We sell toys online, and our customers and reviewers keep asking for a small indoor drone that a beginner can crash.
We need a radio-controlled toy quadcopter with a camera and propeller guards, 100,000 a year.

1. It arrives fully assembled. The owner only charges the battery and flies.
2. Ready to fly, it measures no more than 250 x 250 mm and 65 mm high, to suit our carton, and weighs no more than 80 g.
3. It runs on 3.7 V, draws about 8 W in hover, and hovers for 0.12 hours (about 7 minutes) on a charge.
4. The battery comes out for charging on the single-cell charger we already stock, which takes a two-pin BT2.0 plug.
5. The battery compartment meets EN IEC 62115: it opens only with a tool, and its fastener cannot get lost.
6. The guards reach beyond the propellers on every outer side. The craft still flies after a 1 m drop onto a hard floor, any way up, and after the same drop in its carton.
7. A propeller held still by a curtain or a hand must not burn anything out. Burnt motors are our main cause of returns.
8. The owner can change a propeller with a small screwdriver. Our service desk can change a guard or one motor without soldering.
9. The camera looks forward with a 70 degree lens and records to a microSD card that comes out without tools.
10. The pilot can tell front from rear in flight.
11. It takes off from carpet, with at least 12 mm clear under the body.

The maker moulds and assembles plastic toys. Its moulds open straight, with simple side slides at most. Its line has hand screwdrivers and small presses, but no plastic welding.

## Design

**What the brief asks of the rotors**

At the 80 g limit the craft weighs 0.78 N, so each rotor lifts 20 g in hover and needs more to climb. A 1 m drop brings 0.08 x 9.81 x 1 = 0.78 J, which may arrive at one corner. I set a design mass of 60 g. The pieces add up to nearer 68 g by estimate, so I check flight at 68 g.

**Design decisions**

1. **Large, slow propellers.** The 8 W budget decides this.
   - Four 96 mm discs have an area of 0.029 m², and ideal hover at 80 g takes 2.6 W.
   - Four 55 mm propellers straight on the motors would save the gears, but need 4.6 W ideally. That asks for 58% efficiency from cell to air, more than small brushed motors and propellers return.
   - The rotors stand 75 mm from the centre on an X. Neighbours are 106 mm apart, which leaves 10 mm between tips.

2. **One gear stage, 30:7.** A 7 x 20 mm coreless motor gives 0.71 mN m per ampere above 0.1 A idle.
   - At 1 A and 90% gear efficiency the rotor gets 0.71 x 0.9 x 30/7 x 0.9 = 2.46 mN m, which I round down to 2.4. Hover needs about 1.6.
   - Full thrust is about 105 g by estimate, 1.5 times the 68 g craft.
   - Seven teeth of normal shape would be weak and undercut. The pinion's teeth are therefore 0.9 mm thick on the pitch circle and the wheel's only 0.30 mm. The contact ratio is 1.27.
   - The tooth force is 2.4 / 6 = 0.4 N. At the wheel's 0.42 mm thick root, 0.9 mm below the tip and 2 mm wide, that gives 6 x 0.4 x 0.9 / (2 x 0.42²) = 6 MPa, against some 40 MPa at which damp nylon yields. The drop tests must cover the shock of a stopped blade.

3. **Motor and rotor bearings in one moulding.** With the gear centres 0.1 mm too wide, the contact ratio falls to 1.03. Seating the motor in the frame and the shaft in the shell would add up several tolerances. A separate nylon mount holds the can and both bronze bushes, so one half of one mould sets the 7.4 mm centres. It also makes each drive a unit that can be tried and replaced.

4. **A propeller driven by flats.** A propeller pressed on a plain shaft can slip or fly off, and owners damage it when they pull it. Here the wheel's hub carries two flats, 2.9 mm apart, that take the torque. One 1.4 mm screw only holds the propeller down. Lift passes through the wheel to a 1.47 mm steel shaft, whose head bears under the lower bush.

5. **Two shells, with the motors in the legs.** A bare circuit board as the frame would be lighter, but one cracked arm would scrap the electronics. Two ABS shells with 0.9 mm walls close into hollow arms that also hide the leads. The 20 mm motors stand in the legs, so the height needed for ground clearance does two jobs. The lowest point of the body, at the door's hinge, is 16 mm up. A rib 0.2 mm under each can stops a hard landing from driving the motor out of its seat.

6. **One guard round all four rotors.** Four clip-on hoops would need a smaller mould, but each would take a corner hit alone and could be knocked off.
   - The single PP guard bends and springs back. Its 1.9 mm rim clears the blade tips by 10.5 mm.
   - Twelve spokes pass below the blades. Four tabs rise to 56.5 mm, so that at rest upside down the propeller hubs stay 2 mm off the floor. A 1 m drop closes that gap, so hubs and bushes must take a blow too.
   - PP shrinks more than ABS, and less predictably. The guard's stubs therefore sit in slots that point at the craft's centre, with 0.35 mm of play either way along each slot.

7. **A battery behind a hinged door.** A 300 mAh pouch cell holds 1.11 Wh. At 8.9 W, camera included, that is 0.125 h, so 0.12 h uses 96% of it.
   - The cell lies between ribs, under a foam pad squeezed from 4 to 2.8 mm.
   - A loose cover would be lost, so the door turns on two pins. Its M1.6 screw has a thin waist and stays in the door.
   - The BT2.0 socket hangs on a flying lead. The owner joins and parts the plug outside the bay, and tucks it in behind the cell.

8. **Current limited at each motor.** A blocked 1 ohm winding on 3.7 V would draw well over 3 A. The controller reads a shunt for each motor, holds the current to 1 A, which is also the plug's rating, and cuts all four motors after 0.1 s of blockage. The slide switch cuts the whole supply through a transistor.

9. **Camera, card and lights in the nose.** The lens stands flush in its opening, so the hull does not mask it. The card is pushed in from a dish in the belly, ahead of the battery door. Two white lamps shine up through slits in the canopy. With white propellers in front and black behind, they show the heading.

10. **Wires that never cross a moving joint.** Two leads from each motor turn up inside the leg and run along the arm to a plug on the flight board. The aerial lies under the canopy.

**Making, at 100,000 a year**

- Shells and door: moulded ABS, for stiffness and a clean surface. Inner posts and ribs carry 0.5 to 1 degree of draft. The leg windows are shut off between the mould halves at about 3 degrees. Only the lens hole and the hinge holes need side slides.
- Guard and propellers: moulded PP, to survive bending. The guard's mould parts at the middle of the rim and dips along the spokes.
- Wheel and mount: moulded nylon. Pinion: moulded acetal, which runs well on nylon.
- Rotor shaft: headed stainless wire, knurled at the wheel and ground where it runs.
- Foam pad: die cut, self-adhesive.
- Flight board: two-layer FR4, 0.8 mm thick, with all surface-mounted parts on top.
- Bought: motors, bushes, cell, camera, lamps, connectors, switch, hinge pins, door insert and screws.

**Assembly and service**

1. Press two bushes into each mount, push the shaft up, and press on the wheel as far as the shaft's step.
2. Press the pinion on the motor and the motor into the mount. Grease the mesh.
3. Fit the door insert, camera, flight board and lamps in the lower frame.
4. Drop in the four drives, screw them down and plug in their leads.
5. Close the upper shell with eight screws from below, then fix the guard with twelve.
6. Try the motors, then fit the propellers.
7. Fit pad, cell, door, hinge pins and door screw. No step needs plastic welding.

To change a motor, take off the propellers, guard and upper shell, unplug the leads, undo the mount's screw and lift out the drive.

**Check against the brief**

1. Arrives assembled: met for the craft. The pilot's transmitter is not part of this design; one must be chosen and packed.
2. Size: met, 227 x 227 x 56.5 mm over the guard. Mass: about 68 g by estimate, to be weighed.
3. Supply: 3.7 V, met. Power and time: at 68 g the motors take 4 x 0.7 A x 2.9 V = 8.1 W, camera and lamps 0.8 W. That makes 8.9 W, a little over the 8 W asked; a craft of about 63 g would meet it. The time comes to 0.125 h, to be tested; if it falls short, the craft needs less mass or a larger cell. At 80 g the motors' power would rise by (80/68)^1.5, to about 10 W, and the time would be missed.
4. Charging plug: met.
5. Battery compartment: tool and captive screw provided; to be tested to the standard.
6. Guard reach: met, 12 mm beyond the propellers at each side. Both drops: to be tested.
7. Blocked propeller: to be tested.
8. Propeller change: one screw, met once the propellers are lettered. Guard and motor: met, no soldering.
9. Camera and card: met. The guard's front bar lies 24 degrees above the lens axis, with a spoke lower down on either side. The spokes will show at the top of the picture, and the bar and rim may; the buyer must judge a trial picture.
10. Heading: colours and lights provided; to be tested in flight.
11. Ground clearance: met, 16 mm. Take-off from carpet: to be tested.

The weak spots that stay open:

- Left-hand and right-hand propellers fit either hub and carry no letter, so an owner can mix them up. Letters must be moulded on propellers and arms.
- The gears lie open to hair and lint. They need a cover, which isn't in the model yet.
- The frame is about 2.2 mm thick where the bay's roof meets the hull, and may show a sink mark. If so, it must be cored out.
- Thirty-three screws make the assembly slow. The maker must time it against 100,000 a year.

design.py (build123d, millimetres) builds the pieces and their assembly, and ends with product, the parts list, where each made piece names the folder of its shop programs. Its other words: bodies: what moves as one, the first standing still; joins: how the copies of a body hold; joints: a tree, each at 0 in the pose drawn; after: joints that move first; holds_by: the pair that keeps a setting, or hand, or load; lifted: off the floor for this move; stops: copies that meet at the end of a range; couples: gears, screws, belts and cables; cables: drawn only; order: each copy with the way it comes from, and how far; show: about six seconds of the product at work; comes_out: pulls right out; yearly: how many are made in a year; spec: the ratings, loads, sizes and flows of such a product; drives: what moves each axis; balances: it walks, flies, swims or balances; tolerances: datums, sizes and fits that matter, by piece. Part 1 of 2:

FILE: design.py
"""Toy camera quadcopter: four geared rotors on an X frame inside a four-lobed guard. The nose points to -y."""
import math
from functools import cache

from build123d import *


# ---- Layout. Along an arm, u runs out from the centre and w across; heights are from the floor.
ROTOR_U = 75
ARMS = {"front left": -45, "front right": -135, "rear right": 135, "rear left": 45}
BLADE_ANGLES = (42, 139, 43, 140)
SEAM_Z, NOSE_SEAM_Z = 36, 30.5
NOSE_DIP_Y = (-25.5, -35)  # where the seam starts to fall, and where it levels out
WALL, CROWN = 0.9, 0.15  # both shells' wall, and what the upper one's top has more
COVE = WALL / 2  # radius of the inside corners round the cell bay, the legs and the feet
NOSE_GATE_Y, NOSE_GATE_D, WAIST_GATE_X, WAIST_GATE_D = -35, 2, 18.4, 1.6  # the melt enters by short posts inside the shells, whose ends stand free
DRAFT, SHUT_OFF = 1, 4  # the lean of faces along the pull, and of steps where a mould's halves shut on each other

# ---- Body. Half outlines are the control points of a smooth curve.
PLAN = [(4, -38.7), (10.6, -36), (12.4, -34.2), (17.4, -26.6), (18.1, -24), (18.1, 22), (17.3, 26), (11.8, 37.8), (8.6, 42.8), (3.2, 45.4)]
CANOPY_LEAN, HULL_LEAN = 0.06, 0.25
CANOPY = [  # y, top, spine half width, step beside the spine, shoulder x and z, crease x and z
    (-41, 29.6, 3.5, 0.3, 9, 28.7, 13, 27),
    (-33, 36.6, 5, 0.6, 11.5, 35.1, 16, 31.8),
    (-25, 41.6, 8, 1.3, 14, 39.8, 18.6, 36.8),
    (-17, 44.5, 10.3, 1.6, 15, 42.5, 18.6, 38.4),
    (-8, 45.8, 11, 1.5, 15.2, 44, 18.4, 39.2),
    (2, 46.4, 11.2, 1.3, 15.2, 44.8, 18.4, 40.6),
    (12, 46.9, 11, 1, 15.2, 45.3, 18.4, 41.8),
    (22, 47, 10.3, 0.7, 14.6, 45.3, 18.4, 42),
    (31, 46.1, 8.6, 0.4, 12.8, 44.3, 16.4, 40),
    (39, 43.9, 6.4, 0.3, 10, 42.2, 13.2, 38.2),
    (47, 39.2, 4.2, 0.3, 7.4, 37.8, 10.4, 35)]
BELLY = [  # y, depth under the seam, half width of the flat
    (-42, 13, 1.5), (-33, 15.6, 3.5), (-24, 14, 5), (-14, 10, 8.5), (-3, 8.7, 10.5), (10, 8.7, 11), (23, 9, 10.5), (36, 8.6, 7), (49, 4, 2)]
WAIST_TOP = [(-14, 22.7, 3.8, 5.6), (0, 22.4, 3, 3.4), (17, 22.3, 2.1, 1.2)]  # y, half width, height, run of the flank
WAIST_UNDER = [(-14, 22.7, 5.5, 6), (0, 22.4, 5.5, 6), (14, 22.3, 5.5, 6)]
HAUNCH = ((22, 10.5, 36.5), (0.45, 1, -0.75))  # the rear arm's root ends on this plane, behind the scoop in the flank
SCOOP_FLOOR, SCOOP_SIDE = ((17.2, -10.4, 40.1), (0.24, 0.1, 1)), ((17.2, -10.4, 40.7), (1, 0.04, 0.12))  # a point and the normal of each face
EYE = [(10.7, -17.6), (12.7, -18.4), (11.7, -24), (8.6, -28.6), (7.9, -28.4), (9.7, -23)]

# ---- Arms and legs
ARM = [  # u, half width, front arm's height, rear arm's height, depth under the seam, run of the lower flank
    (15, 11.4, 4.2, 7.2, 6.2, 2.4),
    (22, 8.9, 4, 6.8, 5.8, 2),
    (29, 6.6, 3.7, 4.9, 5.4, 1.5),
    (36, 5.1, 3.5, 3.7, 5, 1.2),
    (44, 4.3, 3.3, 3.3, 4.9, 1),
    (52, 4.4, 3.6, 3.6, 6.2, 1),
    (60, 5.7, 4.3, 4.3, 9.6, 1),
    (68, 8.1, 4.6, 4.6, 8.6, 1.4),
    (75, 9.7, 4.3, 4.3, 7, 2),
    (81, 7.9, 4, 4, 5.6, 1.7),
    (87.9, 3.3, 3.4, 3.4, 3.4, 0.9)]
ARM_CHAMFER, RIM_LEAN = 2, 0.1
LEG = [  # z, inboard u, outboard u, half width at the motor, half width at the shaft; the sides lean so far that the mould shuts at 3 degrees in the windows
    (4.6, 65.6, 74.4, 3.6, 3.7), (8.5, 62.4, 78, 4.4, 4.7), (25, 59.6, 80.8, 6.55, 7.05), (32, 59, 81.8, 6.7, 7.25)]
FOOT_U, FOOT_SIZE = 70, (5, 6)
WINDOW_U, WINDOW_W, WINDOW_Z = 69, 6, (14, 24.5)
CUP_R, CUP_TIP_U, CUP_TIP_R = 7.4, 66.4, 2.9
DISH = [(54, 1, 40), (73, 16.5, 38.7)]  # u, radius and floor of the pointed hollow that leads into a gear cup
EAR_D, EAR_H = 5.4, 3.4
EAR_RECESS, MOTOR_STOP = 1.2, (69.8, 72.6, 0.2)  # the rib under a motor: from u, to u, gap

# ---- Guard
RIM_R, RIM_Z, RIM_D, BOW_R, BAR_D = 59.5, 51.5, 1.9, 11.5, 1.6
SPOKE_D, SPOKE_Z, SPOKE_FLAT_R = 1.8, 37.2, 31
SPOKES = [(0, 15.5), (88, 12.4), (-88, 12.4)]  # angle from the arm, radius of its boss
GUARD_BOSS_D, GUARD_BOSS_H = 4.6, 3.5
YOKE_T, YOKE_FOOT_R = 1.4, 17.2  # the flat band that joins a lobe's three bosses round the gear cup, and how far its webs run out along the side spokes
YOKE_INSIDE, YOKE_OUTSIDE = [(75.4, 10.2), (81, 8.25), (85, 5.15), (88.2, 3.5)], [(79.6, 10.5), (84, 7.9), (88.4, 4.7)]  # u, w
GUSSET, GUSSET_T, TAB_W, TAB_TOP_W, TAB_T, TAB_H = 4.2, 1.4, 9.6, 7.4, 1.6, 5
GUARD_SEAT_Z = SEAM_Z - EAR_H + EAR_RECESS
STUB_D, STUB_L = 2.8, 1.2  # each boss has a stub that pilots it in its ear and takes a screw
STUB_PLAY, EAR_SLOT = 0.2, 0.5  # the ears' holes are slots, so much longer than wide, that point at the craft's centre: they centre the guard however it shrinks

# ---- Propeller
PROP_R, HUB_TOP_Z, HUB_TOP_D, COLLAR_D, COLLAR_Z, STEM_D = 48, 54.5, 5.4, 8, (49, 52.9), 6.2
LEAD_EDGE, TIP_ROUND, KINK, TIP_TRAIL, ROOT_TRAIL = 4.6, 6, (13, -10), -4.6, (3.6, -4.3)
BLADE = [  # radius, height at the pitch axis, pitch angle, thickness
    (0, 51.1, 17, 1.2), (13, 51.2, 16.5, 0.95), (31, 51.7, 14, 0.8), (50, 52.3, 11.5, 0.75)]
BLADE_CHORD, BLADE_CAMBER, BLADE_EDGE = (-11, 6), 1.0, 0.6

# ---- Drive
MODULE, GEAR_TEETH, PINION_TEETH = 0.4, 30, 7
PINION_TOOTH, BACKLASH, TIP_CLEARANCE = 0.9, 0.06, 0.1  # thick pinion teeth, on the pitch circle, bear long tips: contact ratio 1.27, and over 1 with the centres 0.1 too wide
RATIO = GEAR_TEETH / PINION_TEETH
CENTRES = MODULE * (GEAR_TEETH + PINION_TEETH) / 2
MOTOR_U = ROTOR_U - CENTRES
GEAR_Z, GEAR_W, GEAR_D = 37.5, 2, 12.32
PINION_Z, PINION_W, PINION_D = 36.8, 5.2, 4.06
PINION_BORE, GEAR_RECESS_D, GEAR_WEB = 0.985, 8.8, 0.8
GEAR_GATE_R, GEAR_GATE_D = 3.2, 1  # three posts under the web take the melt, so that the wheel fills evenly
SPIGOT_D, SPIGOT_TOP_Z, SPIGOT_FLATS, SPIGOT_FLAT_L, SPIGOT_PLAY, HUB_WEB = 4, 50.5, 2.9, 4.5, 0.06, 1
MOTOR_D, MOTOR_L, MOTOR_SHAFT_D, MOTOR_SHAFT_L = 7, 20, 1, 6.5  # 0720 coreless motor; its shaft's knurl is drawn plain
MOTOR_SEAT_D, MOTOR_GRIP, SLEEVE_L, MOUNT_WALL = 6.86, 3, 5, 0.7  # the seat still grips the can when the nylon is damp and warm
SLEEVE_SLOT, SLEEVE_RING = 1.2, 1.5  # the slit ends at a closed ring, which centres the motor
PLATE_Z = SEAM_Z - MOUNT_WALL
PLATE = [(56.9, 1.5), (62, 3.5), (68, 5.8), (72, 7.6), (75.5, 8.15), (79, 7.15), (82.4, 5.2)]  # u, half width
MOUNT_PEG, MOUNT_PEG_D, MOUNT_PEG_L, MOUNT_PEG_PLAY = (80.2, 5.3), 1.2, 2, 0.2  # u and w of the two pegs that locate the mount
MOUNT_SCREW_U, TONGUE_W, TONGUE_END_U = 58.8, 4.2, 86.2  # a screw holds the mount's inner end, and the outer shell screw clamps its tongue
BUSH_BORE, BUSH_D, BUSH_L, BUSH_FLANGE_D, BUSH_FLANGE_T, BUSH_SEAT_D = 1.5, 3, 2, 4, 0.5, 2.92
MOTOR_SEAT_BAND, BUSH_SEAT_BAND, PINION_BORE_BAND = [-0.04, 0.04], [-0.04, 0.03], [-0.04, 0.02]  # under and over, as moulded
TUBE_Z, END_PLAY = 27, 0.4
SHAFT_D, SHAFT_HEAD_D, SHAFT_HEAD_T, SHAFT_TOP_Z = 1.47, 2.8, 0.6, 44
KNURL_BLANK_D, GEAR_BORE = 1.3, 1.22  # the crests rise to 1.42 at most and pass the bushes; the knurl is drawn plain
SHAFT_Z = TUBE_Z - BUSH_FLANGE_T - END_PLAY / 2
GEAR_HUB_Z = SEAM_Z + BUSH_FLANGE_T + END_PLAY / 2

# ---- Screws and bosses for 1.4 mm thread-forming screws
SCREW_D, SCREW_HEAD_D, SCREW_HEAD_H, SCREW_L = 1.4, 2.7, 1.1, 4
PILOT_D, CLEAR_D, RECESS_D, BOSS_D = 1.1, 1.6, 3.1, 3.2
SHELL_SCREW_U, SHELL_SEAT_Z, SHELL_BOSS_Z = (31, 84.4), 33, 34
SHELL_SCREW_L = 5
DOWEL_U, DOWEL_D, RIB_U, RIB_T = 53, 1.3, 42, 0.9

# ---- Belly: camera pocket, cell bay and door
BOX_HALF, BOX_Y, BOX_Z, BOX_DRAFT = 13, (-29.2, 26.4), 18, 0.6
BAY_Y, BAY_ROOF_Z = (-22, BOX_Y[1] - WALL), 28.8
BAY_HALF = BOX_HALF - WALL
CELL_SIZE, CELL_Y, CELL_PLAY = (20.5, 32, 7), -2.2, 0.3  # 702030 pouch cell with its protection board
STOP_X, STOP_Z, STOP_LEAD_IN = 9, 21.3, 1.5  # the fins at the cell's rear corners
PAD_SIZE, PAD_T = (16, 9), 4
DOOR_T, DOOR_GAP, DOOR_RIB_H = 1, 0.25, 2.6
DOOR_SCREW_AT, DOOR_SCREW_D, DOOR_SCREW_PITCH, DOOR_SCREW_L, DOOR_THREAD_L, WAIST_D = (0, 23.1), 1.6, 0.35, 6, 2.4, 1.1  # captive M1.6 screw
RETAINER_D, COLLAR_BORE, DOOR_COLLAR_D = 1.35, 1.8, 4  # the thread is run once through the door's hole, and then backs into the collar
INSERT_D, INSERT_L, INSERT_BOSS_D, INSERT_Z = 2.6, 3, 4.8, BOX_Z + DOOR_SCREW_L - DOOR_THREAD_L
HINGE_Y, KNUCKLE_D, KNUCKLE_L = -19.9, 3.6, 4.7
HINGE_PIN_D, HINGE_PIN_L, HINGE_PIN_SEAT = 1.5, 5, 1.485  # the knurl on its inner end is drawn plain
BAY_VENTS, BAY_RIBS_Y = [(0, -18, 16.4, 9.8), (0, -12.9, 23, 6.4), (0, 8.2, 23, 10.6), (10.1, -2.2, 3.4, 7), (-10.1, -2.2, 3.4, 7), (7.6, 20.5, 7.6, 7.6)], (-11, 7)  # x, y and size of the openings in the bay's roof
LEAD_WINDOW, LEAD_D, LEAD_GRIP = (-0.8, 18.4, 7, 4), 1, 0.9  # the cell socket passes this window, and its leads are pushed into a slit that grips them
HINGE_Z = BOX_Z  # in the belly's plane, so that the open door lies flat on it
LENS_Z, LENS_HOLE_D = 25.5, 3.4
CAMERA_Y, CAMERA_SEAT_Z, CAMERA_EAR_T, CAMERA_EARS = -25.1, 24, 1.2, [(-6.6, -27.2), (6.6, -27.2)]
CAMERA_NOTCH = (18, 3)
BARREL_D, BARREL_L, LENS_NOSE_D, LENS_NOSE_L, GLASS_D = 5.2, 10.2, 3.2, 12.3, 2  # the lens's nose stands in the opening, flush with the hull
CARD_W, CARD_T, CARD_Y, CARD_DISH = 11, 1, 1.4, 1.5  # microSD in a push-push socket, behind the camera's board, in a dish for the fingertip
LED_X, LED_Y, LED_Z, LED_TILT, LED_D, LED_FLANGE_D = 11, -17, 34.8, 45, 3, 3.8  # each lamp looks up through its eye

# ---- Flight board; the places are those of each part's middle
BOARD_Z, BOARD_T = 32, 0.8
BOARD_OUTLINE = [(14, -14), (14, 24), (9, 34), (-9, 34), (-14, 24), (-14, -14)]
BOARD_SCREWS = [(0, -6), (0, 22.8)]
BOARD_RESTS = [(-9, -7.5), (9, -7.5), (-11, 25.4), (11, 25.4)]
MOTOR_SOCKETS = [(11.2, -4, 90), (-10.3, -4, 90), (-10.3, 7.6, 90), (11.2, 7.6, 90)]
LIGHT_SOCKETS, CAMERA_SOCKET = [(9.5, -11.2, 0), (-9.5, -11.2, 0)], (0, -11.2, 0)
CELL_PADS, SWITCH_AT, AERIAL_AT = (-7, 18.6), (0, 31), (7.4, 30.8)
CELL_SOCKET = (5.5, 17.4, 20.7)  # it hangs on a flying lead, and is tucked in behind the cell
SMALL_PITCH, CELL_PITCH, SWITCH_PITCH = 1.25, 2, 2.54  # Molex PicoBlade, BT2.0, SS-12D00
PICOBLADE, BT2 = (SMALL_PITCH, 3, 3.2, 4.2, 0.45, 0.4, 1.4), (CELL_PITCH, 4.2, 3.4, 6, 0, 0, 5)  # pitch, length over the pins' span, depth, height, offset from the pins, board pin, plug's grip
PLUG_PRESS = 0.02
SWITCH_SIZE, KNOB, KNOB_L, SWITCH_TRAVEL = (8.6, 3.7, 3.5), 1.5, 4, 2

UP = (Align.CENTER, Align.CENTER, Align.MIN)
DOWN = (Align.CENTER, Align.CENTER, Align.MAX)


def polar(r, angle):
    return r * math.cos(math.radians(angle)), r * math.sin(math.radians(angle))


def on_arm(angle, u, w=0):
    """x and y of a place on the arm at that angle."""
    (a, b), (c, d) = polar(u, angle), polar(w, angle + 90)
    return a + c, b + d


def post(x, y, z0, z1, d, draft=DRAFT):
    """A round boss or core pin, d across at z0, that narrows toward z1."""
    high = abs(z1 - z0)
    plane = Plane((x, y, z0), z_dir=(0, 0, 1 if z1 > z0 else -1))
    return Solid.make_cone(d / 2, d / 2 - high * math.tan(math.radians(draft)), high, plane) if draft else Solid.make_cylinder(d / 2, high, plane)


def pad(x, y, z0, z1, long, wide, radius=0, draft=DRAFT):
    """A rib, block or pocket, long by wide at z0, that narrows toward z1."""
    less = abs(z1 - z0) * math.tan(math.radians(draft))
    with BuildPart() as block:
        for z, off in ((z0, 0), (z1, less)):
            with BuildSketch(Plane.XY.offset(z)), Locations((x, y)):
                RectangleRounded(long - 2 * off, wide - 2 * off, radius - off) if radius else Rectangle(long - 2 * off, wide - 2 * off)
        loft(ruled=True)
    return block.part.solid()


def ear_slot(at, z0, z1, d, draft=DRAFT):
    """A slot that points at the craft's centre, d wide at z0, and narrows toward z1."""
    less = abs(z1 - z0) * math.tan(math.radians(draft))
    with BuildPart() as slot:
        for z, off in ((z0, 0), (z1, less)):
            with BuildSketch(Plane.XY.offset(z)), Locations(at):
                SlotCenterToCenter(EAR_SLOT, d - 2 * off, rotation=math.degrees(math.atan2(at.Y, at.X)))
        loft(ruled=True)
    return slot.part.solid()


def on_arms(*shapes):
    return [shape.rotate(Axis.Z, angle, transform=True) for angle in ARMS.values() for shape in shapes]


# ---- Sculpted skins: rows of (place along the loft, half outline), mirrored about the middle line
def inset(rows, wall, closed):
    """The same rows, moved in by the wall square to the skin."""
    moved = []
    for k, (place, half) in enumerate(rows):
        before, after = rows[max(k - 1, 0)], rows[min(k + 1, len(rows) - 1)]
        last = (-half[-1][0], half[-1][1]) if closed else tuple(2 * p - q for p, q in zip(half[-1], half[-2]))
        chain = [Vector(*p) for p in [(-half[0][0], half[0][1]), *half, last]]
        normals = [(b - a).normalized().cross(Vector(0, 0, 1)) for a, b in zip(chain, chain[1:])]
        points = []
        for i, (m, n) in enumerate(zip(normals, normals[1:])):
            way = (m + n).normalized()
            slope = (Vector(*after[1][i]) - Vector(*before[1][i])).dot(way) / (after[0] - before[0])
            point = chain[i + 1] + way * wall * math.hypot(1, slope) / way.dot(m)
            points.append((point.X, point.Y))
        moved.append((place, points))
    return moved


def skin(rows, to_space, wall=0.0, closed=False, ruled=False):
    """A solid lofted through the rows; with a wall, the room inside it."""
    wires = []
    for place, half in inset(rows, wall, closed) if wall else rows:
        poles = [Vector(to_space(place, a, b)) for a, b in [*((-a, b) for a, b in half[::-1]), *half]]
        poles = [poles[-1], *poles, poles[0]] if closed else poles
        joints = [(p + q) / 2 for p, q in zip(poles, poles[1:])]
        if not closed:
            joints[0], joints[-1] = poles[0], poles[-1]
        curves = [Edge.make_bezier(*span) for span in zip(joints, poles[1:], joints[1:])]
        wires.append(Wire(curves if closed else [*curves, Edge.make_line(poles[-1], poles[0])]))
    return Solid.make_loft(wires, ruled)


def arch(half, high, run, over=1.3, lean=None):
    """Half of a flat-crowned arch that crosses the seam at the half width and runs on past it; with a lean, it steepens toward the seam."""
    return [(0.4 * (half - run), high), (half - run, high - 0.1), *((half - (lean or run / high) * b, b) for b in (over, -over, -2 * over))]


def seam_z(y):
    (y0, y1) = NOSE_DIP_Y
    return SEAM_Z + (NOSE_SEAM_Z - SEAM_Z) * min(max((y - y0) / (y1 - y0), 0), 1)


@cache
def above_seam():
    """All that lies above the joint of the two shells."""
    (y0, y1), half = NOSE_DIP_Y, PLAN[4][0] + 0.1
    with BuildPart() as space:
        with Locations((0, 0, SEAM_Z)):
            Box(300, 300, 60, align=UP)
        with BuildSketch(Plane.YZ):
            Polygon((y0, SEAM_Z), (-42, SEAM_Z), (-42 + (SEAM_Z - NOSE_SEAM_Z) * math.tan(math.radians(SHUT_OFF)), NOSE_SEAM_Z), (y1, NOSE_SEAM_Z), align=None)
        extrude(amount=half, both=True)
        with BuildSketch(Plane.XY.offset(SEAM_Z)):
            for side in (1, -1):
                Polygon(*[(side * half, y0 - 1), (side * (half - 6), -43), (side * 25, -43), (side * 25, y0 - 1)][::side], align=None)
        extrude(amount=-8, taper=-SHUT_OFF, mode=Mode.SUBTRACT)
    return space.part.solid()


def flanks(heights, lean, wall):
    """The body's outline in plan, leaning in on either side of the seam."""
    wide, long = max(x for x, y in PLAN), -PLAN[0][1]
    rows = [(z, [(x * (1 - lean * (z - seam_z(y)) / wide), y * (1 - lean * (z - seam_z(y)) / long)) for x, y in PLAN[::-1]]) for z in heights]
    return skin(rows, lambda z, x, y: (x, y, z), wall, closed=True, ruled=True)


def arm_skin(column, wall):
    """The top of a front arm (column 2) or rear arm (3), or an arm's underside (4), along +x."""
    under = column == 4
    rows = [(r[0], arch(r[1], r[column], r[5]) if under else arch(r[1], r[column], ARM_CHAMFER * min(1, r[1] / 5), 1, RIM_LEAN)) for r in ARM]
    arm = skin(rows, lambda u, w, b: (u, w, SEAM_Z + (-b if under else b)), wall)
    if not under:
        arm -= Solid.make_loft([Wire.make_circle(r, Plane((u, 0, floor + r - wall), x_dir=(0, 0, 1), z_dir=(1, 0, 0))) for u, r, floor in DISH], ruled=True)
    return arm.split(Plane.YZ.offset(ARM[-1][0] - wall), Keep.BOTTOM) if wall else arm


def flank_scoop(wall):
    """The three-cornered scoop in the canopy's left flank, ahead of the rear arm."""
    scoop = Solid.make_box(14, 44, 16, Plane((12, -20, 33)))
    for (point, normal), depth, keep in ((SCOOP_FLOOR, -wall, Keep.TOP), (SCOOP_SIDE, -wall, Keep.TOP), (HAUNCH, wall + 0.2, Keep.BOTTOM)):
        scoop = scoop.split(Plane(point, z_dir=normal).offset(depth), keep)
    return scoop


@cache
def upper_skin(wall=0.0):
    """Canopy, waist and the four arms as one solid."""
    rows = [(y, [(xs / 2, top), (xs - 1.4, top - 0.2), (xs + 0.1, top - 0.3), (xs + 0.8, top - 0.3 - step), (xs + 1.7, top - 0.35 - step), (x1, z1), (x2, z2), (x2 + 2, z2 - 4), (x2 + 3, 20)])
            for y, top, xs, step, x1, z1, x2, z2 in CANOPY]
    with BuildPart() as shell:
        add(skin(rows, lambda y, x, z: (x, y, z), wall))
        add(flanks((28 - wall, 49), CANOPY_LEAN, wall), mode=Mode.INTERSECT)
        add(skin([(r[0], arch(*r[1:], 0.7, RIM_LEAN)) for r in WAIST_TOP], lambda y, x, b: (x, y, SEAM_Z + b), wall))
        front = arm_skin(2, wall).rotate(Axis.Z, ARMS["front left"], transform=True)
        rear = arm_skin(3, wall).rotate(Axis.Z, ARMS["rear left"], transform=True).split(Plane(HAUNCH[0], z_dir=HAUNCH[1]).offset(wall))
        add([rear, rear.mirror(Plane.YZ)])
        add([flank_scoop(wall), flank_scoop(wall).mirror(Plane.YZ)], mode=Mode.SUBTRACT)
        add([front, front.mirror(Plane.YZ)])
    return shell.part.solid()


def leg_row(z, inboard, outboard, at_motor, at_shaft):
    return z, [(0.5 * at_shaft, outboard), (at_shaft, outboard - 3.5), (at_motor, inboard + 3.4), (0.4 * at_motor, inboard)]


@cache
def leg_skin(wall=0.0):
    """The underside of one arm with its leg and foot, along +x."""
    rows = [leg_row(*r) for r in LEG]
    with BuildPart() as leg:
        add(skin(rows, lambda z, w, u: (u, w, z), wall, closed=True, ruled=True))
        if wall:
            split(bisect_by=Plane.XY.offset(LEG[0][0] + wall))
        add(pad(FOOT_U, 0, LEG[0][0] + wall + 0.2, wall, *(size - 2 * wall for size in FOOT_SIZE), 2.2 - wall, 3))
        fillet(leg.edges().group_by(Axis.Z)[0], 1.4 - wall)
        if not wall:
            fillet(leg.faces().filter_by(Plane.XY).sort_by(Axis.Z)[1].inner_wires().edges(), COVE)
        bare, arm = leg.part, arm_skin(4, wall)
        add(arm)
        if not wall:
            fillet(new_edges(bare, arm, combined=leg.part), COVE)
    return leg.part.solid()


def belly_box(wall=0.0):
    grow = 2 * (BOARD_Z - BOX_Z) * math.tan(math.radians(BOX_DRAFT)) - 2 * wall
    return pad(0, sum(BOX_Y) / 2, BOARD_Z, BOX_Z + wall, 2 * BOX_HALF + grow, BOX_Y[1] - BOX_Y[0] + grow, 1.6 - wall, BOX_DRAFT)


@cache
def lower_skin(wall=0.0):
    """Hull, waist, belly box and the four arms with their legs as one solid."""
    rows = [(y, [(flat / 2, deep), (flat + 1.5, deep - 0.1), (flat + 7, deep - 3.5), (flat + 15, 0.5), (flat + 18, -4)]) for y, deep, flat in BELLY]
    with BuildPart() as hull:
        add(skin(rows, lambda y, x, b: (x, y, SEAM_Z - b), wall))
        add(flanks((18, 37 + wall), -HULL_LEAN, wall), mode=Mode.INTERSECT)
        bare, box = hull.part, belly_box(wall)
        add(box)
        if not wall:
            fillet(new_edges(bare, box, combined=hull.part), COVE)
        add(skin([(r[0], arch(*r[1:], 0.6)) for r in WAIST_UNDER], lambda y, x, b: (x, y, SEAM_Z - b), wall))
        add(on_arms(leg_skin(wall)))
    return hull.part.solid()


# ---- Guard
def spoke_path(start, lift=0.0):
    """A spoke's middle line in the xz plane, from its rotor's axis outward: level, then sweeping up to the rim."""
    knee = Vector(SPOKE_FLAT_R, 0, SPOKE_Z + lift)
    return Wire([Edge.make_line((start, 0, knee.Z), knee), Edge.make_tangent_arc(knee, (1, 0, 0), (RIM_R, 0, RIM_Z + lift))])


def spoke(boss_r):
    path = spoke_path(boss_r)
    low = path.position_at(path.length - GUSSET - 2.2, position_mode=PositionMode.LENGTH)
    with BuildPart() as part:
        with BuildSketch(Plane(path @ 0, z_dir=(1, 0, 0))):
            Circle(SPOKE_D / 2)
        sweep(path=path)
        with Locations((boss_r, 0, SEAM_Z)):
            Cylinder(GUARD_BOSS_D / 2, GUARD_BOSS_H, align=UP)
        fillet(part.edges().filter_by_position(Axis.Z, SEAM_Z + GUARD_BOSS_H - 0.01, SEAM_Z + GUARD_BOSS_H + 0.01).filter_by(GeomType.CIRCLE), 0.7)
        add(post(boss_r, 0, SEAM_Z, SEAM_Z - STUB_L, STUB_D, 2))
        corners = [low, (RIM_R - 0.2, GUSSET + 0.6, RIM_Z), (RIM_R - 0.2, -GUSSET - 0.6, RIM_Z)]
        extrude(Pos(Z=-GUSSET_T / 2) * Face(Wire.make_polygon(corners)), GUSSET_T, dir=(0, 0, 1))
    return part.part.solid()


def guard_seats():
    """Where the guard's bosses stand on the arm along +x, and the way that each ear points."""
    return [(Vector(ROTOR_U, 0) + polar(r, angle), angle) for angle, r in SPOKES]


def yoke():
    """The band round the gear cup on the arm along +x, with a web out to each spoke."""
    (outer, _), (side, angle) = guard_seats()[:2]
    toe, tip_u = Vector(ROTOR_U, 0) + polar(YOKE_FOOT_R, angle), outer.X + YOKE_FOOT_R - SPOKES[1][1]
    with BuildPart() as band:
        with BuildSketch(Plane.XY.offset(SEAM_Z)):
            with BuildLine():
                Spline(YOKE_INSIDE)
                Polyline(YOKE_INSIDE[-1], (YOKE_INSIDE[-1][0], 0), (tip_u, 0), (tip_u, 0.6), YOKE_OUTSIDE[-1])
                ThreePointArc(YOKE_OUTSIDE)
                Polyline(YOKE_OUTSIDE[0], toe + (0.6, 0), toe - (0.6, 0), side - (2, 0), YOKE_INSIDE[0])
            make_face()
            mirror(about=Plane.XZ)
        extrude(amount=YOKE_T, dir=(0, 0, 1))
    return band.part.solid()


def rim_tab():
    """The block that stands on the rim at the end of the arm along +x."""
    with BuildPart() as tab:
        for z, thick, wide in ((RIM_Z, TAB_T, TAB_W), (RIM_Z + TAB_H, TAB_T - 0.35, TAB_TOP_W)):
            with BuildSketch(Plane.XY.offset(z)), Locations((ROTOR_U + RIM_R - 0.1, 0)):
                Rectangle(thick, wide)
        loft(ruled=True)
        fillet(tab.edges().group_by(Axis.Z)[-1].filter_by(Axis.X), 1.2)
    return tab.part.solid()


def make_guard():
    pitch = polar(ROTOR_U, 45)[0]
    with BuildSketch(Plane.XY.offset(RIM_Z)) as lobes:
        with GridLocations(2 * pitch, 2 * pitch, 2, 2):
            Circle(RIM_R)
        Circle(pitch)
        fillet([v for v in lobes.vertices() if min(abs(v.X), abs(v.Y)) < 0.01], BOW_R)
    rim = lobes.sketch.face().outer_wire()
    bar_x, bar_y = (pitch + c for c in polar(RIM_R, 45 - SPOKES[1][0]))
    with BuildPart() as guard:
        with BuildSketch(Plane(rim @ 0, z_dir=rim % 0)):
            Circle(RIM_D / 2)
        sweep(path=rim)
        add([Rot(Z=a) * Solid.make_cylinder(BAR_D / 2, 2 * bar_y, Plane((bar_x, -bar_y, RIM_Z), z_dir=(0, 1, 0))) for a in range(0, 360, 90)])
        for angle, boss_r in SPOKES:
            add(on_arms(Pos(ROTOR_U, 0) * Rot(Z=angle) * spoke(boss_r)))
        add(on_arms(yoke(), rim_tab()))
        add(on_arms(*[post(at.X, at.Y, SEAM_Z - STUB_L, GUARD_SEAT_Z + SCREW_L + 0.6, PILOT_D + 0.04, 0.7) for at, _ in guard_seats()]), mode=Mode.SUBTRACT)
    return guard.part


# ---- Propellers
def blade_line(radius_row, v):
    """Height of the blade's camber line at v across the chord."""
    _, z, pitch, _ = radius_row
    (v0, v1) = BLADE_CHORD
    return z + v * math.tan(math.radians(pitch)) + 4 * BLADE_CAMBER * ((v - v0) * (v1 - v) + v0 * v1) / (v1 - v0) ** 2


def blade():
    """One blade along +x that leads toward +y."""
    (v0, v1), wires = BLADE_CHORD, []
    for row in BLADE:
        top, under = ([(row[0], v, blade_line(row, v) + side * t / 2) for v, t in ((v0, BLADE_EDGE), (-1, row[3]), (v1, BLADE_EDGE))] for side in (1, -1))
        wires.append(Wire([Edge.make_three_point_arc(*top), Edge.make_line(top[2], under[2]), Edge.make_three_point_arc(*under[::-1]), Edge.make_line(under[0], top[0])]))
    with BuildPart() as part:
        with BuildSketch(Plane.XY.offset(GEAR_Z)) as outline:
            Polygon((0.5, -3.8), ROOT_TRAIL, KINK, (PROP_R, TIP_TRAIL), (PROP_R - 1, LEAD_EDGE - 0.3), (4, LEAD_EDGE), (0.5, 3.8), align=None)
            tip = outline.vertices().sort_by(Axis.X)[-2:].sort_by(Axis.Y)
            fillet(tip[1], TIP_ROUND)
            fillet(outline.vertices().sort_by(Axis.X)[-1], 1)
            fillet(outline.vertices().sort_by(Axis.Y)[0], 2)
        extrude(amount=20)
        add(Solid.make_loft(wires), mode=Mode.INTERSECT)
    return part.part.solid()


def spigot(play=0.0):
    """The gear's tall hub with its two driving flats; with play, the propeller's socket."""
    with BuildPart() as part:
        add(post(0, 0, GEAR_Z + GEAR_W, SPIGOT_TOP_Z, SPIGOT_D + 2 * play, 0.6))
        for side in (1, -1):
            add(pad(0, side * (SPIGOT_FLATS / 2 + play + 1), SPIGOT_TOP_Z, SPIGOT_TOP_Z - SPIGOT_FLAT_L + 4 * play, 6, 2, draft=0.6), mode=Mode.SUBTRACT)
    return part.part.solid()


@cache
def make_propeller_b():
    """Anticlockwise from above."""
    (z0, z1), foot = COLLAR_Z, GEAR_Z + GEAR_W + 0.2
    with BuildPart() as prop:
        with BuildSketch(Plane.XZ):
            Polygon((0, foot), (STEM_D / 2 - 0.1, foot), (STEM_D / 2, z0 - 1.2), (COLLAR_D / 2 - 0.05, z0), (COLLAR_D / 2, (z0 + z1) / 2), (COLLAR_D / 2 - 0.05, z1),
                    (HUB_TOP_D / 2 + 0.2, z1 + 0.5), (HUB_TOP_D / 2, HUB_TOP_Z), (0, HUB_TOP_Z), align=None)
        revolve(axis=Axis.Z)
        add([blade().rotate(Axis.Z, a, transform=True) for a in (0, 180)])
        add(spigot(SPIGOT_PLAY), mode=Mode.SUBTRACT)
        add(post(0, 0, HUB_TOP_Z, SPIGOT_TOP_Z + HUB_WEB, RECESS_D), mode=Mode.SUBTRACT)
        add(post(0, 0, HUB_TOP_Z, SPIGOT_TOP_Z, CLEAR_D, 0), mode=Mode.SUBTRACT)
        chamfer(prop.faces().sort_by(Axis.Z)[0].inner_wires().edges(), 0.2)
    return prop.part


def make_propeller_a():
    """Clockwise from above."""
    with BuildPart() as prop:
        add(make_propeller_b())
        mirror(about=Plane.XZ, mode=Mode.REPLACE)
    return prop.part


# ---- Upper shell
def gear_cup():
    """The opening round gear and pinion."""
    lean = math.degrees(math.acos((CUP_TIP_R - CUP_R) / (CUP_TIP_U - ROTOR_U)))
    with BuildPart() as cup:
        with BuildSketch(Plane.XY.offset(SEAM_Z)):
            corners = [Vector(u, 0) + polar(r, side * (180 - lean)) for u, r, side in ((ROTOR_U, CUP_R, 1), (CUP_TIP_U, CUP_TIP_R, 1), (CUP_TIP_U, CUP_TIP_R, -1), (ROTOR_U, CUP_R, -1))]
            with BuildLine():
                Line(*corners[:2])
                ThreePointArc(corners[1], (CUP_TIP_U - CUP_TIP_R, 0), corners[2])
                Line(*corners[2:])
                ThreePointArc(corners[3], (ROTOR_U + CUP_R, 0), corners[0])
            make_face()
        extrude(amount=10, dir=(0, 0, 1))
    return cup.part.solid()


def upper_openings():
    with BuildPart() as eye:
        with BuildSketch(Plane.XY.offset(SEAM_Z)):
            Polygon(*EYE[::-1], align=None)
        extrude(amount=12, dir=(0, 0, 1))
    return [*on_arms(gear_cup()), eye.part.solid(), eye.part.solid().mirror(Plane.YZ)]


@cache
def below_seam():
    return Solid.make_box(280, 280, 90, Plane((-140, -140, -30))) - above_seam()


@cache
def under_upper_shell():
    """The room under the upper shell, less its screw bosses, dowels, gate post and the ribs over the mounts' edges."""
    roof, end = 43, SHELL_SCREW_U[1]
    with BuildPart() as room:
        add(Pos(Z=-CROWN) * upper_skin(WALL))
        add(below_seam())
        ribs = [pad(ROTOR_U, side * (CUP_R + 1.6), SEAM_Z, roof, 1, 2.8, draft=-DRAFT) for side in (1, -1)]
        ribs += [pad(end + 2.2, 0, SEAM_Z, roof, 3, RIB_T, draft=-DRAFT)]
        feet = (SHELL_BOSS_Z, SHELL_BOSS_Z + MOUNT_WALL)  # the outer boss stands on the mount's tongue
        bosses = [post(u, 0, z, roof, BOSS_D, -0.8) for u, z in zip(SHELL_SCREW_U, feet)] + [post(DOWEL_U, 0, SHELL_BOSS_Z, roof, DOWEL_D, -0.8)]
        add([*on_arms(*ribs, *bosses), post(0, NOSE_GATE_Y, NOSE_SEAM_Z, SEAM_Z, NOSE_GATE_D, -DRAFT)], mode=Mode.SUBTRACT)
        for arm, angle in ARMS.items():
            floors = (SEAM_Z + (3.3 if "rear" in arm else 2.6), SEAM_Z + 2.6)
            add([post(*on_arm(angle, u), SHELL_BOSS_Z, floor, PILOT_D + 0.05, 0.7) for u, floor in zip(SHELL_SCREW_U, floors)])
    return room.part


def make_upper_shell():
    with BuildPart() as shell:
        add(upper_skin())
        add(under_upper_shell(), mode=Mode.SUBTRACT)
        add(upper_openings(), mode=Mode.SUBTRACT)
    return shell.part


# ---- Lower frame
def led_place(side):
    return Location((side * LED_X, LED_Y, LED_Z), (90 - LED_TILT, 0, 0))


def led_cradle(side):
    """A notched rib that carries the lamp's body, and a fin with a step for its flange."""
    x, foot, rim = side * LED_X, BAY_ROOF_Z + WALL / 2, LED_FLANGE_D / 2 + 0.05
    with BuildPart() as cradle:
        add(pad(x, LED_Y - 1, LED_Z + 1, foot, RIB_T, 2.8, draft=-0.5))
        with Locations(led_place(side)):
            with Locations((0, -rim, -0.03)):
                Box(2, 8, 6, align=(Align.CENTER, Align.MIN, Align.MIN), mode=Mode.SUBTRACT)
            with Locations((0, -0.45, 0)):
                Box(2, 6, 6, align=(Align.CENTER, Align.MIN, Align.MAX), mode=Mode.SUBTRACT)
        add(pad(x, LED_Y - 2.65, LED_Z + 1.1, foot, LED_D + 2, RIB_T, draft=-0.5))
        with BuildSketch(Plane(led_place(side))), Locations((0, 2)):
            SlotCenterToCenter(4, LED_D + 0.1, rotation=90)
        extrude(amount=6, mode=Mode.SUBTRACT)
    return cradle.part.solid()


def camera_notch():
    """The gap in the bay's front wall that the camera's board comes down through."""
    return pad(0, BAY_Y[0] - 0.7, BAY_ROOF_Z + WALL + 1, BOX_Z + CARD_DISH + WALL + 0.2, *CAMERA_NOTCH, draft=SHUT_OFF)


@cache
def frame_outside():
    """The lower skin with the twelve ears that carry the guard and the two lugs that carry the door."""
    with BuildPart() as ear:
        add(pad(-2.6, 0, SEAM_Z + 0.5, SEAM_Z - EAR_H, EAR_D + 5.2, EAR_D, EAR_D / 2 - 0.1, 3))
        fillet(ear.edges().group_by(Axis.Z)[0], 0.8)
    with BuildPart() as outside:
        add(lower_skin())
        add(on_arms(*[Pos(at) * Rot(Z=angle) * ear.part.solid() for at, angle in guard_seats()]))
        add([Solid.make_cylinder(KNUCKLE_D / 2 + 0.1, WALL + 0.5, Plane((side * (BOX_HALF - 0.05), HINGE_Y, HINGE_Z), z_dir=(-side, 0, 0))) for side in (1, -1)])
    return outside.part


@cache
def over_frame():
    """The room above the lower frame, less the bay, bosses, ribs and cradles that stand in it."""
    roof, floor, dish_top = BAY_ROOF_Z + WALL, BOX_Z + 0.5, BOX_Z + CARD_DISH + WALL
    with BuildPart() as room:
        add(lower_skin(WALL))
        add(above_seam())
        bay_y = (BAY_Y[0] - WALL, BOX_Y[1] - 0.05)
        bare, bay = room.part, pad(0, sum(bay_y) / 2, floor, roof, 2 * PLAN[4][0], bay_y[1] - bay_y[0] + 0.2, draft=0.5)  # its roof runs out into the hull's sides
        add(bay, mode=Mode.SUBTRACT)
        fillet([edge for edge in new_edges(bare, bay, combined=room.part) if edge.center().Z < roof - 0.02], COVE)
        body = [post(side * WAIST_GATE_X, 0, SEAM_Z, BOARD_Z, WAIST_GATE_D, -DRAFT) for side in (1, -1)]
        body += [post(x, y, BOARD_Z, roof - 0.5, BOSS_D + 0.2, -DRAFT) for x, y in BOARD_SCREWS]
        body += [post(x, y, BOARD_Z, roof - 0.5, 1.4, -DRAFT) for x, y in BOARD_RESTS]
        body += [post(x, y, CAMERA_SEAT_Z, floor, BOSS_D, -DRAFT) for x, y in CAMERA_EARS]
        body += [pad(0, BAY_Y[0] - 3.5, dish_top, floor, CARD_W + 4.6, 6.4), *(led_cradle(side) for side in (1, -1))]
        add(body, mode=Mode.SUBTRACT)
        add(camera_notch())
        root, end = SHELL_SCREW_U
        arm = [post(root, 0, SHELL_BOSS_Z, 30, RECESS_D + 1.9, -DRAFT), pad(end + 1, 0, SHELL_BOSS_Z, 30, 7, RECESS_D + 1.9, 2.2, -DRAFT), post(DOWEL_U, 0, SEAM_Z, 28, BOSS_D, -0.5)]
        arm += [pad(RIB_U, 0, SHELL_BOSS_Z + 0.5, 30, RIB_T, 9, draft=-0.5)]
        arm += [pad(MOUNT_PEG[0], side * (MOUNT_PEG[1] + 1.1), PLATE_Z, 24, 2.8, 5, 1.3, -0.5) for side in (1, -1)] + [post(MOUNT_SCREW_U, 0, PLATE_Z, 26.5, BOSS_D - 0.2, -0.5)]
        u0, u1, gap = MOTOR_STOP
        arm += [pad((u0 + u1) / 2, 0, PLATE_Z - MOTOR_L - gap, WALL / 2, u1 - u0, RIB_T, draft=-0.6)]
        add(on_arms(*arm), mode=Mode.SUBTRACT)
        holes = [post(u, 0, SEAM_Z, SHELL_SEAT_Z, CLEAR_D, 0) for u in SHELL_SCREW_U] + [post(DOWEL_U, 0, SEAM_Z + 1, 31, DOWEL_D + 0.3, 0.6)]
        holes += [post(MOUNT_SCREW_U, 0, SEAM_Z, SEAM_Z - SCREW_L - 1.5, PILOT_D, 0)]
        for side in (1, -1):
            u, w, d = MOUNT_PEG[0], side * MOUNT_PEG[1], MOUNT_PEG_D + MOUNT_PEG_PLAY
            holes += [post(u, w, SEAM_Z, PLATE_Z - MOUNT_PEG_L - 1.2, d, 0), post(u, w, PLATE_Z + 0.1, PLATE_Z - 0.4, d + 0.5, 30)]
        for at, _ in guard_seats():
            holes += [ear_slot(at, SEAM_Z, SEAM_Z - STUB_L, STUB_D + STUB_PLAY, 2), ear_slot(at, SEAM_Z, GUARD_SEAT_Z, CLEAR_D, 0)]
        add(on_arms(*holes))
        add([post(x, y, BOARD_Z + 1, BAY_ROOF_Z - (1 if y > 0 else 0), PILOT_D, 0) for x, y in BOARD_SCREWS])
        add([post(x, y, CAMERA_SEAT_Z + 1, dish_top + 0.1, PILOT_D, 0) for x, y in CAMERA_EARS])
    return room.part


def cell_stop(side):
    """A fin at a rear corner of the cell, with a ramp that leads the cell in."""
    face = CELL_Y + CELL_SIZE[1] / 2 + CELL_PLAY
    with BuildPart() as fin:
        add(pad(side * STOP_X, face + 1.05, STOP_Z, BAY_ROOF_Z + 1, RIB_T, 2, draft=-0.5))
        with BuildSketch(Plane.YZ):
            Polygon((face - 0.5, STOP_Z), (face + STOP_LEAD_IN, STOP_Z), (face - 0.5, STOP_Z + 2 * (STOP_LEAD_IN + 0.5)), align=None)
        extrude(amount=BAY_HALF, both=True, mode=Mode.SUBTRACT)
    return fin.part.solid()


def frame_pockets():
    """What opens downward: the cell bay, the screw recesses, the card's dish, and the slots for card and switch."""
    length, middle, roof = BAY_Y[1] - BAY_Y[0], sum(BAY_Y) / 2, (BAY_ROOF_Z - 0.5, BAY_ROOF_Z + WALL)
    seat, (x, y), top = BOX_Z + DOOR_T, DOOR_SCREW_AT, BAY_ROOF_Z + 1
    with BuildPart() as bay:
        add(pad(0, middle, BOX_Z - 2.2, BAY_ROOF_Z, 2 * BAY_HALF, length, 0.6, 0.5))
        fillet(bay.edges().group_by(Axis.Z)[-1], COVE)
        add([pad(x0, y0, *roof, *size, 1.5) for x0, y0, *size in BAY_VENTS])
        guides = [pad(side * (CELL_SIZE[0] / 2 + CELL_PLAY + 1.5), y0, seat + DOOR_RIB_H + 0.3, top, 3, RIB_T, draft=-0.5) for y0 in BAY_RIBS_Y for side in (1, -1)]
        guides += [pad(side * (CELL_SIZE[0] / 2 + 0.6), CELL_Y - CELL_SIZE[1] / 2 - CELL_PLAY - RIB_T / 2, 22.5, top, 4, RIB_T, draft=-0.6) for side in (1, -1)]
        guides += [pad(x, y + 1, INSERT_Z, top, INSERT_BOSS_D, INSERT_BOSS_D + 2, 2.2, -0.5), *(cell_stop(side) for side in (1, -1))]
        add(guides, mode=Mode.SUBTRACT)
        add([post(x, y, seat, INSERT_Z + INSERT_L, INSERT_D, 0), post(x, y, INSERT_Z, INSERT_Z + INSERT_L + 2, INSERT_D - 0.4)])
        add([pad(*LEAD_WINDOW[:2], *roof, *LEAD_WINDOW[2:], 0.5), pad(CELL_PADS[0] + 1, CELL_PADS[1], *roof, 5.4, LEAD_GRIP + 0.05, 0.4)])
        add(pad(0, CAMERA_Y + 3, BOX_Z - 0.5, BOX_Z + CARD_DISH, CARD_W + 4, 12.4, 3, 25))
        add(pad(0, CAMERA_Y + CARD_Y + 1.2, BOX_Z, BOX_Z + CARD_DISH + WALL + 0.3, CARD_W + 0.8, CARD_T + 3.1, 0.4))
    slot = pad(*SWITCH_AT, 25, BAY_ROOF_Z + 0.5, KNOB + SWITCH_TRAVEL + 0.8, KNOB + 0.8, 0.4)
    recesses = [post(u, 0, 28, SHELL_SEAT_Z, RECESS_D + 0.17) for u in SHELL_SCREW_U] + [ear_slot(at, SEAM_Z - EAR_H - 1, GUARD_SEAT_Z, RECESS_D - 0.05) for at, _ in guard_seats()]
    return [bay.part.solid(), slot, *on_arms(*recesses)]


def leg_windows(sill=WINDOW_Z[0]):
    """One through each side of the leg on the arm along +x."""
    with BuildPart() as windows:
        with BuildSketch(Plane.XY.offset(sill)), Locations((WINDOW_U, 6), (WINDOW_U, -6)):
            Rectangle(WINDOW_W, 6)
        extrude(amount=WINDOW_Z[1] - sill)
    return windows.part.solids()


def frame_side_holes(reach=5):
    """The lens opening and the two holes that the door's pins turn in."""
    lens = Solid.make_cylinder(LENS_HOLE_D / 2, reach, Plane((0, -34.5, LENS_Z), z_dir=(0, -1, 0)))
    return [lens, *(Solid.make_cylinder(HINGE_PIN_D / 2 + 0.1, reach, Plane((side * (BAY_HALF - 1), HINGE_Y, HINGE_Z), z_dir=(side, 0, 0))) for side in (1, -1))]


def make_lower_frame():
    with BuildPart() as frame:
        add(frame_outside())
        add(over_frame(), mode=Mode.SUBTRACT)
        add([*frame_pockets(), *on_arms(*leg_windows())], mode=Mode.SUBTRACT)
        add(frame_side_holes(), mode=Mode.SUBTRACT)
    return frame.part


def hinge_seats(reach=HINGE_PIN_L):
    """The blind holes in the door's knuckles."""
    return [Solid.make_cylinder(HINGE_PIN_SEAT / 2, reach, Plane((side * (BOX_HALF - HINGE_PIN_L), HINGE_Y, HINGE_Z), z_dir=(side, 0, 0))) for side in (1, -1)]


def make_battery_door():
    half, (front, rear) = BAY_HALF - DOOR_GAP, (HINGE_Y, BAY_Y[1] - DOOR_GAP)
    with BuildPart() as door:
        with BuildSketch(Plane.XY.offset(BOX_Z)) as plate:
            with Locations((0, (front + rear) / 2)):
                Rectangle(2 * half, rear - front)
            fillet(plate.vertices().group_by(Axis.Y)[-1], 0.8)
        extrude(amount=DOOR_T)
        with BuildSketch(Plane.YZ.offset(half), Plane.YZ.offset(KNUCKLE_L - half)), Locations((HINGE_Y, HINGE_Z)):
            Circle(KNUCKLE_D / 2)
        extrude(amount=-KNUCKLE_L)
        seat, top = BOX_Z + DOOR_T, BOX_Z + DOOR_T + DOOR_RIB_H
        with BuildPart():
            with BuildSketch(Plane.YZ):
                Polygon((front, seat), (rear - 1.5, seat), (rear - 1.5, seat + 0.4), (BAY_RIBS_Y[1] + 1, top), (front + 2.5, top), (front, seat + 0.6), align=None)
            extrude(amount=half, both=True)
            add(pad(0, 0, top + 1, seat - 1, CELL_SIZE[0] + 2 * CELL_PLAY, 60), mode=Mode.SUBTRACT)
            add(pad(0, 0, seat, top + 1, 2 * (half - 0.2), 60), mode=Mode.INTERSECT)
        add(post(*DOOR_SCREW_AT, seat, INSERT_Z, DOOR_COLLAR_D))
        add([post(*DOOR_SCREW_AT, BOX_Z, seat, RETAINER_D, 0), post(*DOOR_SCREW_AT, seat, INSERT_Z, COLLAR_BORE, -DRAFT), *hinge_seats()], mode=Mode.SUBTRACT)
    return door.part


def make_foam_pad():
    with BuildPart() as foam:
        with BuildSketch():
            RectangleRounded(*PAD_SIZE, 1)
        extrude(amount=-PAD_T)
    return foam.part

# ---- Drive: built about the rotor's or the motor's axis, at its height in the craft
def make_motor_mount():
    sleeve_z = PLATE_Z - SLEEVE_L
    with BuildPart() as mount:
        with BuildSketch(Plane.XY.offset(PLATE_Z)) as plate:
            Polygon(*[(u - ROTOR_U, -w) for u, w in PLATE], *[(u - ROTOR_U, w) for u, w in PLATE[::-1]], align=None)
            fillet(plate.vertices(), 1.5)
        extrude(amount=MOUNT_WALL)
        add(post(-CENTRES, 0, sleeve_z, PLATE_Z, MOTOR_SEAT_D + 2 * MOUNT_WALL + 0.1, -0.6))
        add(post(0, 0, TUBE_Z, PLATE_Z, BUSH_SEAT_D + 2 * MOUNT_WALL, -0.6))
        add(pad(-2.7, 0, sleeve_z + 0.5, PLATE_Z, 2.4, 2.6, draft=-0.6))
        for side in (1, -1):
            u, w, tip = MOUNT_PEG[0] - ROTOR_U, side * MOUNT_PEG[1], PLATE_Z - MOUNT_PEG_L
            add([post(u, w, PLATE_Z, tip + 0.3, MOUNT_PEG_D, 0), post(u, w, tip + 0.3, tip, MOUNT_PEG_D, 30)])
        with BuildSketch(Plane.XZ):
            edge, end, top = PLATE[-1][0] - ROTOR_U, TONGUE_END_U - ROTOR_U, SHELL_BOSS_Z + MOUNT_WALL
            Polygon((edge - MOUNT_WALL - 0.3, PLATE_Z), (edge - MOUNT_WALL, SHELL_BOSS_Z), (end, SHELL_BOSS_Z), (end, top), (edge, top), (edge, PLATE_Z), align=None)
        extrude(amount=TONGUE_W / 2, both=True)
        add([post(u - ROTOR_U, 0, SEAM_Z, SHELL_BOSS_Z, CLEAR_D, 0) for u in (MOUNT_SCREW_U, SHELL_SCREW_U[1])], mode=Mode.SUBTRACT)
        seat, bush, hole = MOTOR_SEAT_D / 2, BUSH_SEAT_D / 2, PINION_D / 2 + 0.4
        with BuildSketch(Plane.XZ), Locations((-CENTRES, 0)):
            Polygon((0, sleeve_z), (seat + 0.3, sleeve_z), (seat + 0.06, sleeve_z + 0.5), (seat, PLATE_Z - MOTOR_GRIP), (seat, PLATE_Z), (hole, PLATE_Z), (hole, SEAM_Z), (0, SEAM_Z), align=None)
        revolve(axis=Axis((-CENTRES, 0, 0), (0, 0, 1)), mode=Mode.SUBTRACT)
        with BuildSketch(Plane.XZ):
            Polygon((0, TUBE_Z), (bush + 0.2, TUBE_Z), (bush, TUBE_Z + 0.3), (bush, SEAM_Z - 0.3), (bush + 0.2, SEAM_Z), (0, SEAM_Z), align=None)
        revolve(axis=Axis.Z, mode=Mode.SUBTRACT)
        add(pad(-CENTRES - MOTOR_D / 2, 0, sleeve_z, PLATE_Z - SLEEVE_RING, 3, SLEEVE_SLOT + 0.2, draft=0.7), mode=Mode.SUBTRACT)
    return mount.part


def shaft_profile(journal_d=SHAFT_D):
    """Head, journal, and the thinner end that is knurled for the gear."""
    r, head, low = KNURL_BLANK_D / 2, SHAFT_HEAD_D / 2, SHAFT_Z - SHAFT_HEAD_T
    return [(0, low), (head - 0.2, low), (head, low + 0.2), (head, SHAFT_Z), (journal_d / 2, SHAFT_Z), (journal_d / 2, GEAR_HUB_Z), (r, GEAR_HUB_Z + 0.3), (r, SHAFT_TOP_Z - 0.4), (r - 0.2, SHAFT_TOP_Z), (0, SHAFT_TOP_Z)]


def make_rotor_shaft():
    with BuildPart() as shaft:
        with BuildSketch(Plane.XZ):
            Polygon(*shaft_profile(), align=None)
        revolve(axis=Axis.Z)
    return shaft.part


def toothed(teeth, thickness, tip_d, mate_tip_d):
    """A spur gear's outline, 20 degree involute, with a tooth on +x that is so thick on the pitch circle."""
    pressure = math.radians(20)
    pitch_r = MODULE * teeth / 2
    base_r, root_r = pitch_r * math.cos(pressure), CENTRES - mate_tip_d / 2 - TIP_CLEARANCE
    at_base = thickness / (2 * pitch_r) + math.tan(pressure) - pressure
    rolls = [math.sqrt((tip_d / 2 / base_r) ** 2 - 1) * k / 3 for k in range(4)]
    flank = [(base_r * math.hypot(1, t), math.degrees(at_base - t + math.atan(t))) for t in rolls]
    step, foot = 360 / teeth, flank[0][1]
    with BuildSketch() as outline:
        with BuildLine():
            for a in (step * k for k in range(teeth)):
                for side in (1, -1):
                    Line(polar(root_r, a + side * foot), polar(base_r, a + side * foot))
                    Spline([polar(r, a + side * half) for r, half in flank])
                ThreePointArc([polar(tip_d / 2, a + side * flank[-1][1]) for side in (-1, 0, 1)])
                ThreePointArc([polar(root_r, a + turn) for turn in (foot, step / 2, step - foot)])
        make_face()
    return outline.sketch


def gear_gates():
    return [polar(GEAR_GATE_R, angle) for angle in range(0, 360, 120)]


def make_main_gear():
    with BuildPart() as gear:
        extrude(Pos(Z=GEAR_Z) * toothed(GEAR_TEETH, math.pi * MODULE - PINION_TOOTH - BACKLASH, GEAR_D, PINION_D), GEAR_W, dir=(0, 0, 1))
        add(post(0, 0, GEAR_Z, GEAR_Z + GEAR_W - GEAR_WEB, GEAR_RECESS_D), mode=Mode.SUBTRACT)
        add([spigot(), post(0, 0, GEAR_Z + GEAR_W, GEAR_HUB_Z, BUSH_FLANGE_D - 0.3)])
        add([post(*at, GEAR_HUB_Z, GEAR_Z + GEAR_W - GEAR_WEB / 2, GEAR_GATE_D, -DRAFT) for at in gear_gates()])
        add([post(0, 0, GEAR_HUB_Z, SHAFT_TOP_Z, GEAR_BORE, 0), post(0, 0, GEAR_HUB_Z, GEAR_HUB_Z + 0.5, GEAR_BORE + 0.4, 30), post(0, 0, SPIGOT_TOP_Z, SHAFT_TOP_Z, PILOT_D, 0)], mode=Mode.SUBTRACT)
    return gear.part


def make_pinion():
    with BuildPart() as pinion:
        extrude(Pos(Z=PINION_Z) * toothed(PINION_TEETH, PINION_TOOTH, PINION_D, GEAR_D), PINION_W, dir=(0, 0, 1))
        add([post(0, 0, PINION_Z, PINION_Z + PINION_W, PINION_BORE, 0), post(0, 0, PINION_Z, PINION_Z + 0.4, PINION_BORE + 0.3, 30)], mode=Mode.SUBTRACT)
    return pinion.part


# ---- Flight board
def pin_places(x, y, angle, count, pitch):
    return [Vector(x, y) + polar(pitch * (k - (count - 1) / 2), angle) for k in range(count)]


def make_flight_board():
    small = [p for at in MOTOR_SOCKETS + LIGHT_SOCKETS for p in pin_places(*at, 2, SMALL_PITCH)] + pin_places(*CAMERA_SOCKET, 4, SMALL_PITCH)
    holes = [(BOARD_SCREWS, CLEAR_D), (small, 0.5), (pin_places(*CELL_PADS, 0, 2, CELL_PITCH), 1.2), ([*pin_places(*SWITCH_AT, 0, 3, SWITCH_PITCH), AERIAL_AT], 0.8)]
    with BuildPart() as board:
        with BuildSketch():
            Polygon(*BOARD_OUTLINE, align=None)
            for places, d in holes:
                with Locations(*places):
                    Circle(d / 2, mode=Mode.SUBTRACT)
        extrude(amount=BOARD_T)
    return board.part


# ---- Bought parts
def make_motor_can():
    """0720 coreless motor; the front face is at z = 0."""
    with BuildPart() as can:
        Cylinder(MOTOR_D / 2, MOTOR_L - 1, align=DOWN)
        chamfer(can.edges().sort_by(Axis.Z)[-1], 0.2)
        Cylinder(MOTOR_D / 2 - 0.2, MOTOR_L, align=DOWN)
        Cylinder(1.2, 0.6, align=UP)
        Cylinder(MOTOR_SHAFT_D / 2 + 0.02, 12, mode=Mode.SUBTRACT)
    return can.part


def make_motor_shaft():
    with BuildPart() as shaft:
        with Locations((0, 0, MOTOR_SHAFT_L)):
            Cylinder(MOTOR_SHAFT_D / 2, MOTOR_SHAFT_L + 5.9, align=DOWN)
        chamfer(shaft.edges().sort_by(Axis.Z)[-1], 0.1)
    return shaft.part


def make_bush():
    """Oiled sintered bush; the flange's underside is at z = 0."""
    with BuildPart() as bush:
        Cylinder(BUSH_D / 2, BUSH_L, align=DOWN)
        Cylinder(BUSH_FLANGE_D / 2, BUSH_FLANGE_T, align=UP)
        Hole(BUSH_BORE / 2)
    return bush.part


def make_screw(length=SCREW_L):
    """Pan head with a cross recess; the head bears at z = 0."""
    with BuildPart() as screw:
        with BuildSketch(Plane.XZ) as profile:
            Polygon((0, -length), (0.15, -length), (SCREW_D / 2, 1.1 - length), (SCREW_D / 2, 0), (SCREW_HEAD_D / 2, 0), (SCREW_HEAD_D / 2, SCREW_HEAD_H), (0, SCREW_HEAD_H), align=None)
            fillet(profile.vertices().group_by(Axis.Y)[-1].sort_by(Axis.X)[-1], 0.5)
        revolve(axis=Axis.Z)
        add([pad(0, 0, SCREW_HEAD_H, 0.4, *size, draft=8) for size in ((1.5, 0.4), (0.4, 1.5))], mode=Mode.SUBTRACT)
    return screw.part


def make_door_screw():
    """Captive pan head screw, waisted between head and thread; the head bears at z = 0."""
    r, waist, tip, thread = DOOR_SCREW_D / 2, WAIST_D / 2, -DOOR_SCREW_L, DOOR_THREAD_L - DOOR_SCREW_L
    with BuildPart() as screw:
        with BuildSketch(Plane.XZ) as profile:
            Polygon((0, tip), (r - 0.2, tip), (r, tip + 0.2), (r, thread), (waist, thread), (waist, 0), (2 * r, 0), (2 * r, 1.3), (0, 1.3), align=None)
            fillet(profile.vertices().group_by(Axis.Y)[-1].sort_by(Axis.X)[-1], 0.6)
        revolve(axis=Axis.Z)
        add([pad(0, 0, 1.3, 0.4, *size, draft=8) for size in ((1.7, 0.45), (0.45, 1.7))], mode=Mode.SUBTRACT)
    return screw.part


def make_insert():
    with BuildPart() as insert:
        Cylinder(INSERT_D / 2, INSERT_L, align=DOWN)
        Hole(DOOR_SCREW_D / 2)
    return insert.part


def make_hinge_pin():
    with BuildPart() as pin:
        Cylinder(HINGE_PIN_D / 2, HINGE_PIN_L, align=UP)
        chamfer(pin.edges().filter_by(GeomType.CIRCLE), 0.15)
    return pin.part


def plug_nose(count, family, press=0.0):
    """The keyed end of a plug; without the press, the room in its socket."""
    pitch, margin, deep, high, offset, *_ = family
    with BuildPart() as nose:
        with BuildSketch(Plane.XY.offset(high)):
            with Locations((0, offset)):
                Rectangle(pitch * (count - 1) + margin - 1 + press, deep - 1 + press)
            with Locations((0, offset + deep / 2 - 0.5)):
                Rectangle(1, 1)
        extrude(amount=1 - high)
    return nose.part


def make_socket(count, family):
    """An upright header, or without board pins a socket for a lead; it stands on z = 0 with its contacts along x."""
    pitch, margin, deep, high, offset, pin, _ = family
    with BuildPart() as socket:
        with Locations((0, offset)):
            Box(pitch * (count - 1) + margin, deep, high, align=UP)
        add(plug_nose(count, family), mode=Mode.SUBTRACT)
        if pin:
            with Locations(*pin_places(0, 0, 0, count, pitch)):
                Cylinder(pin / 2, BOARD_T + 1, align=DOWN)
    return socket.part


def make_plug(count, family):
    pitch, margin, deep, high, offset, _, grip = family
    with BuildPart() as plug:
        add(plug_nose(count, family, PLUG_PRESS))
        with Locations((0, offset, high)):
            Box(pitch * (count - 1) + margin, deep, grip, align=UP)
    return plug.part
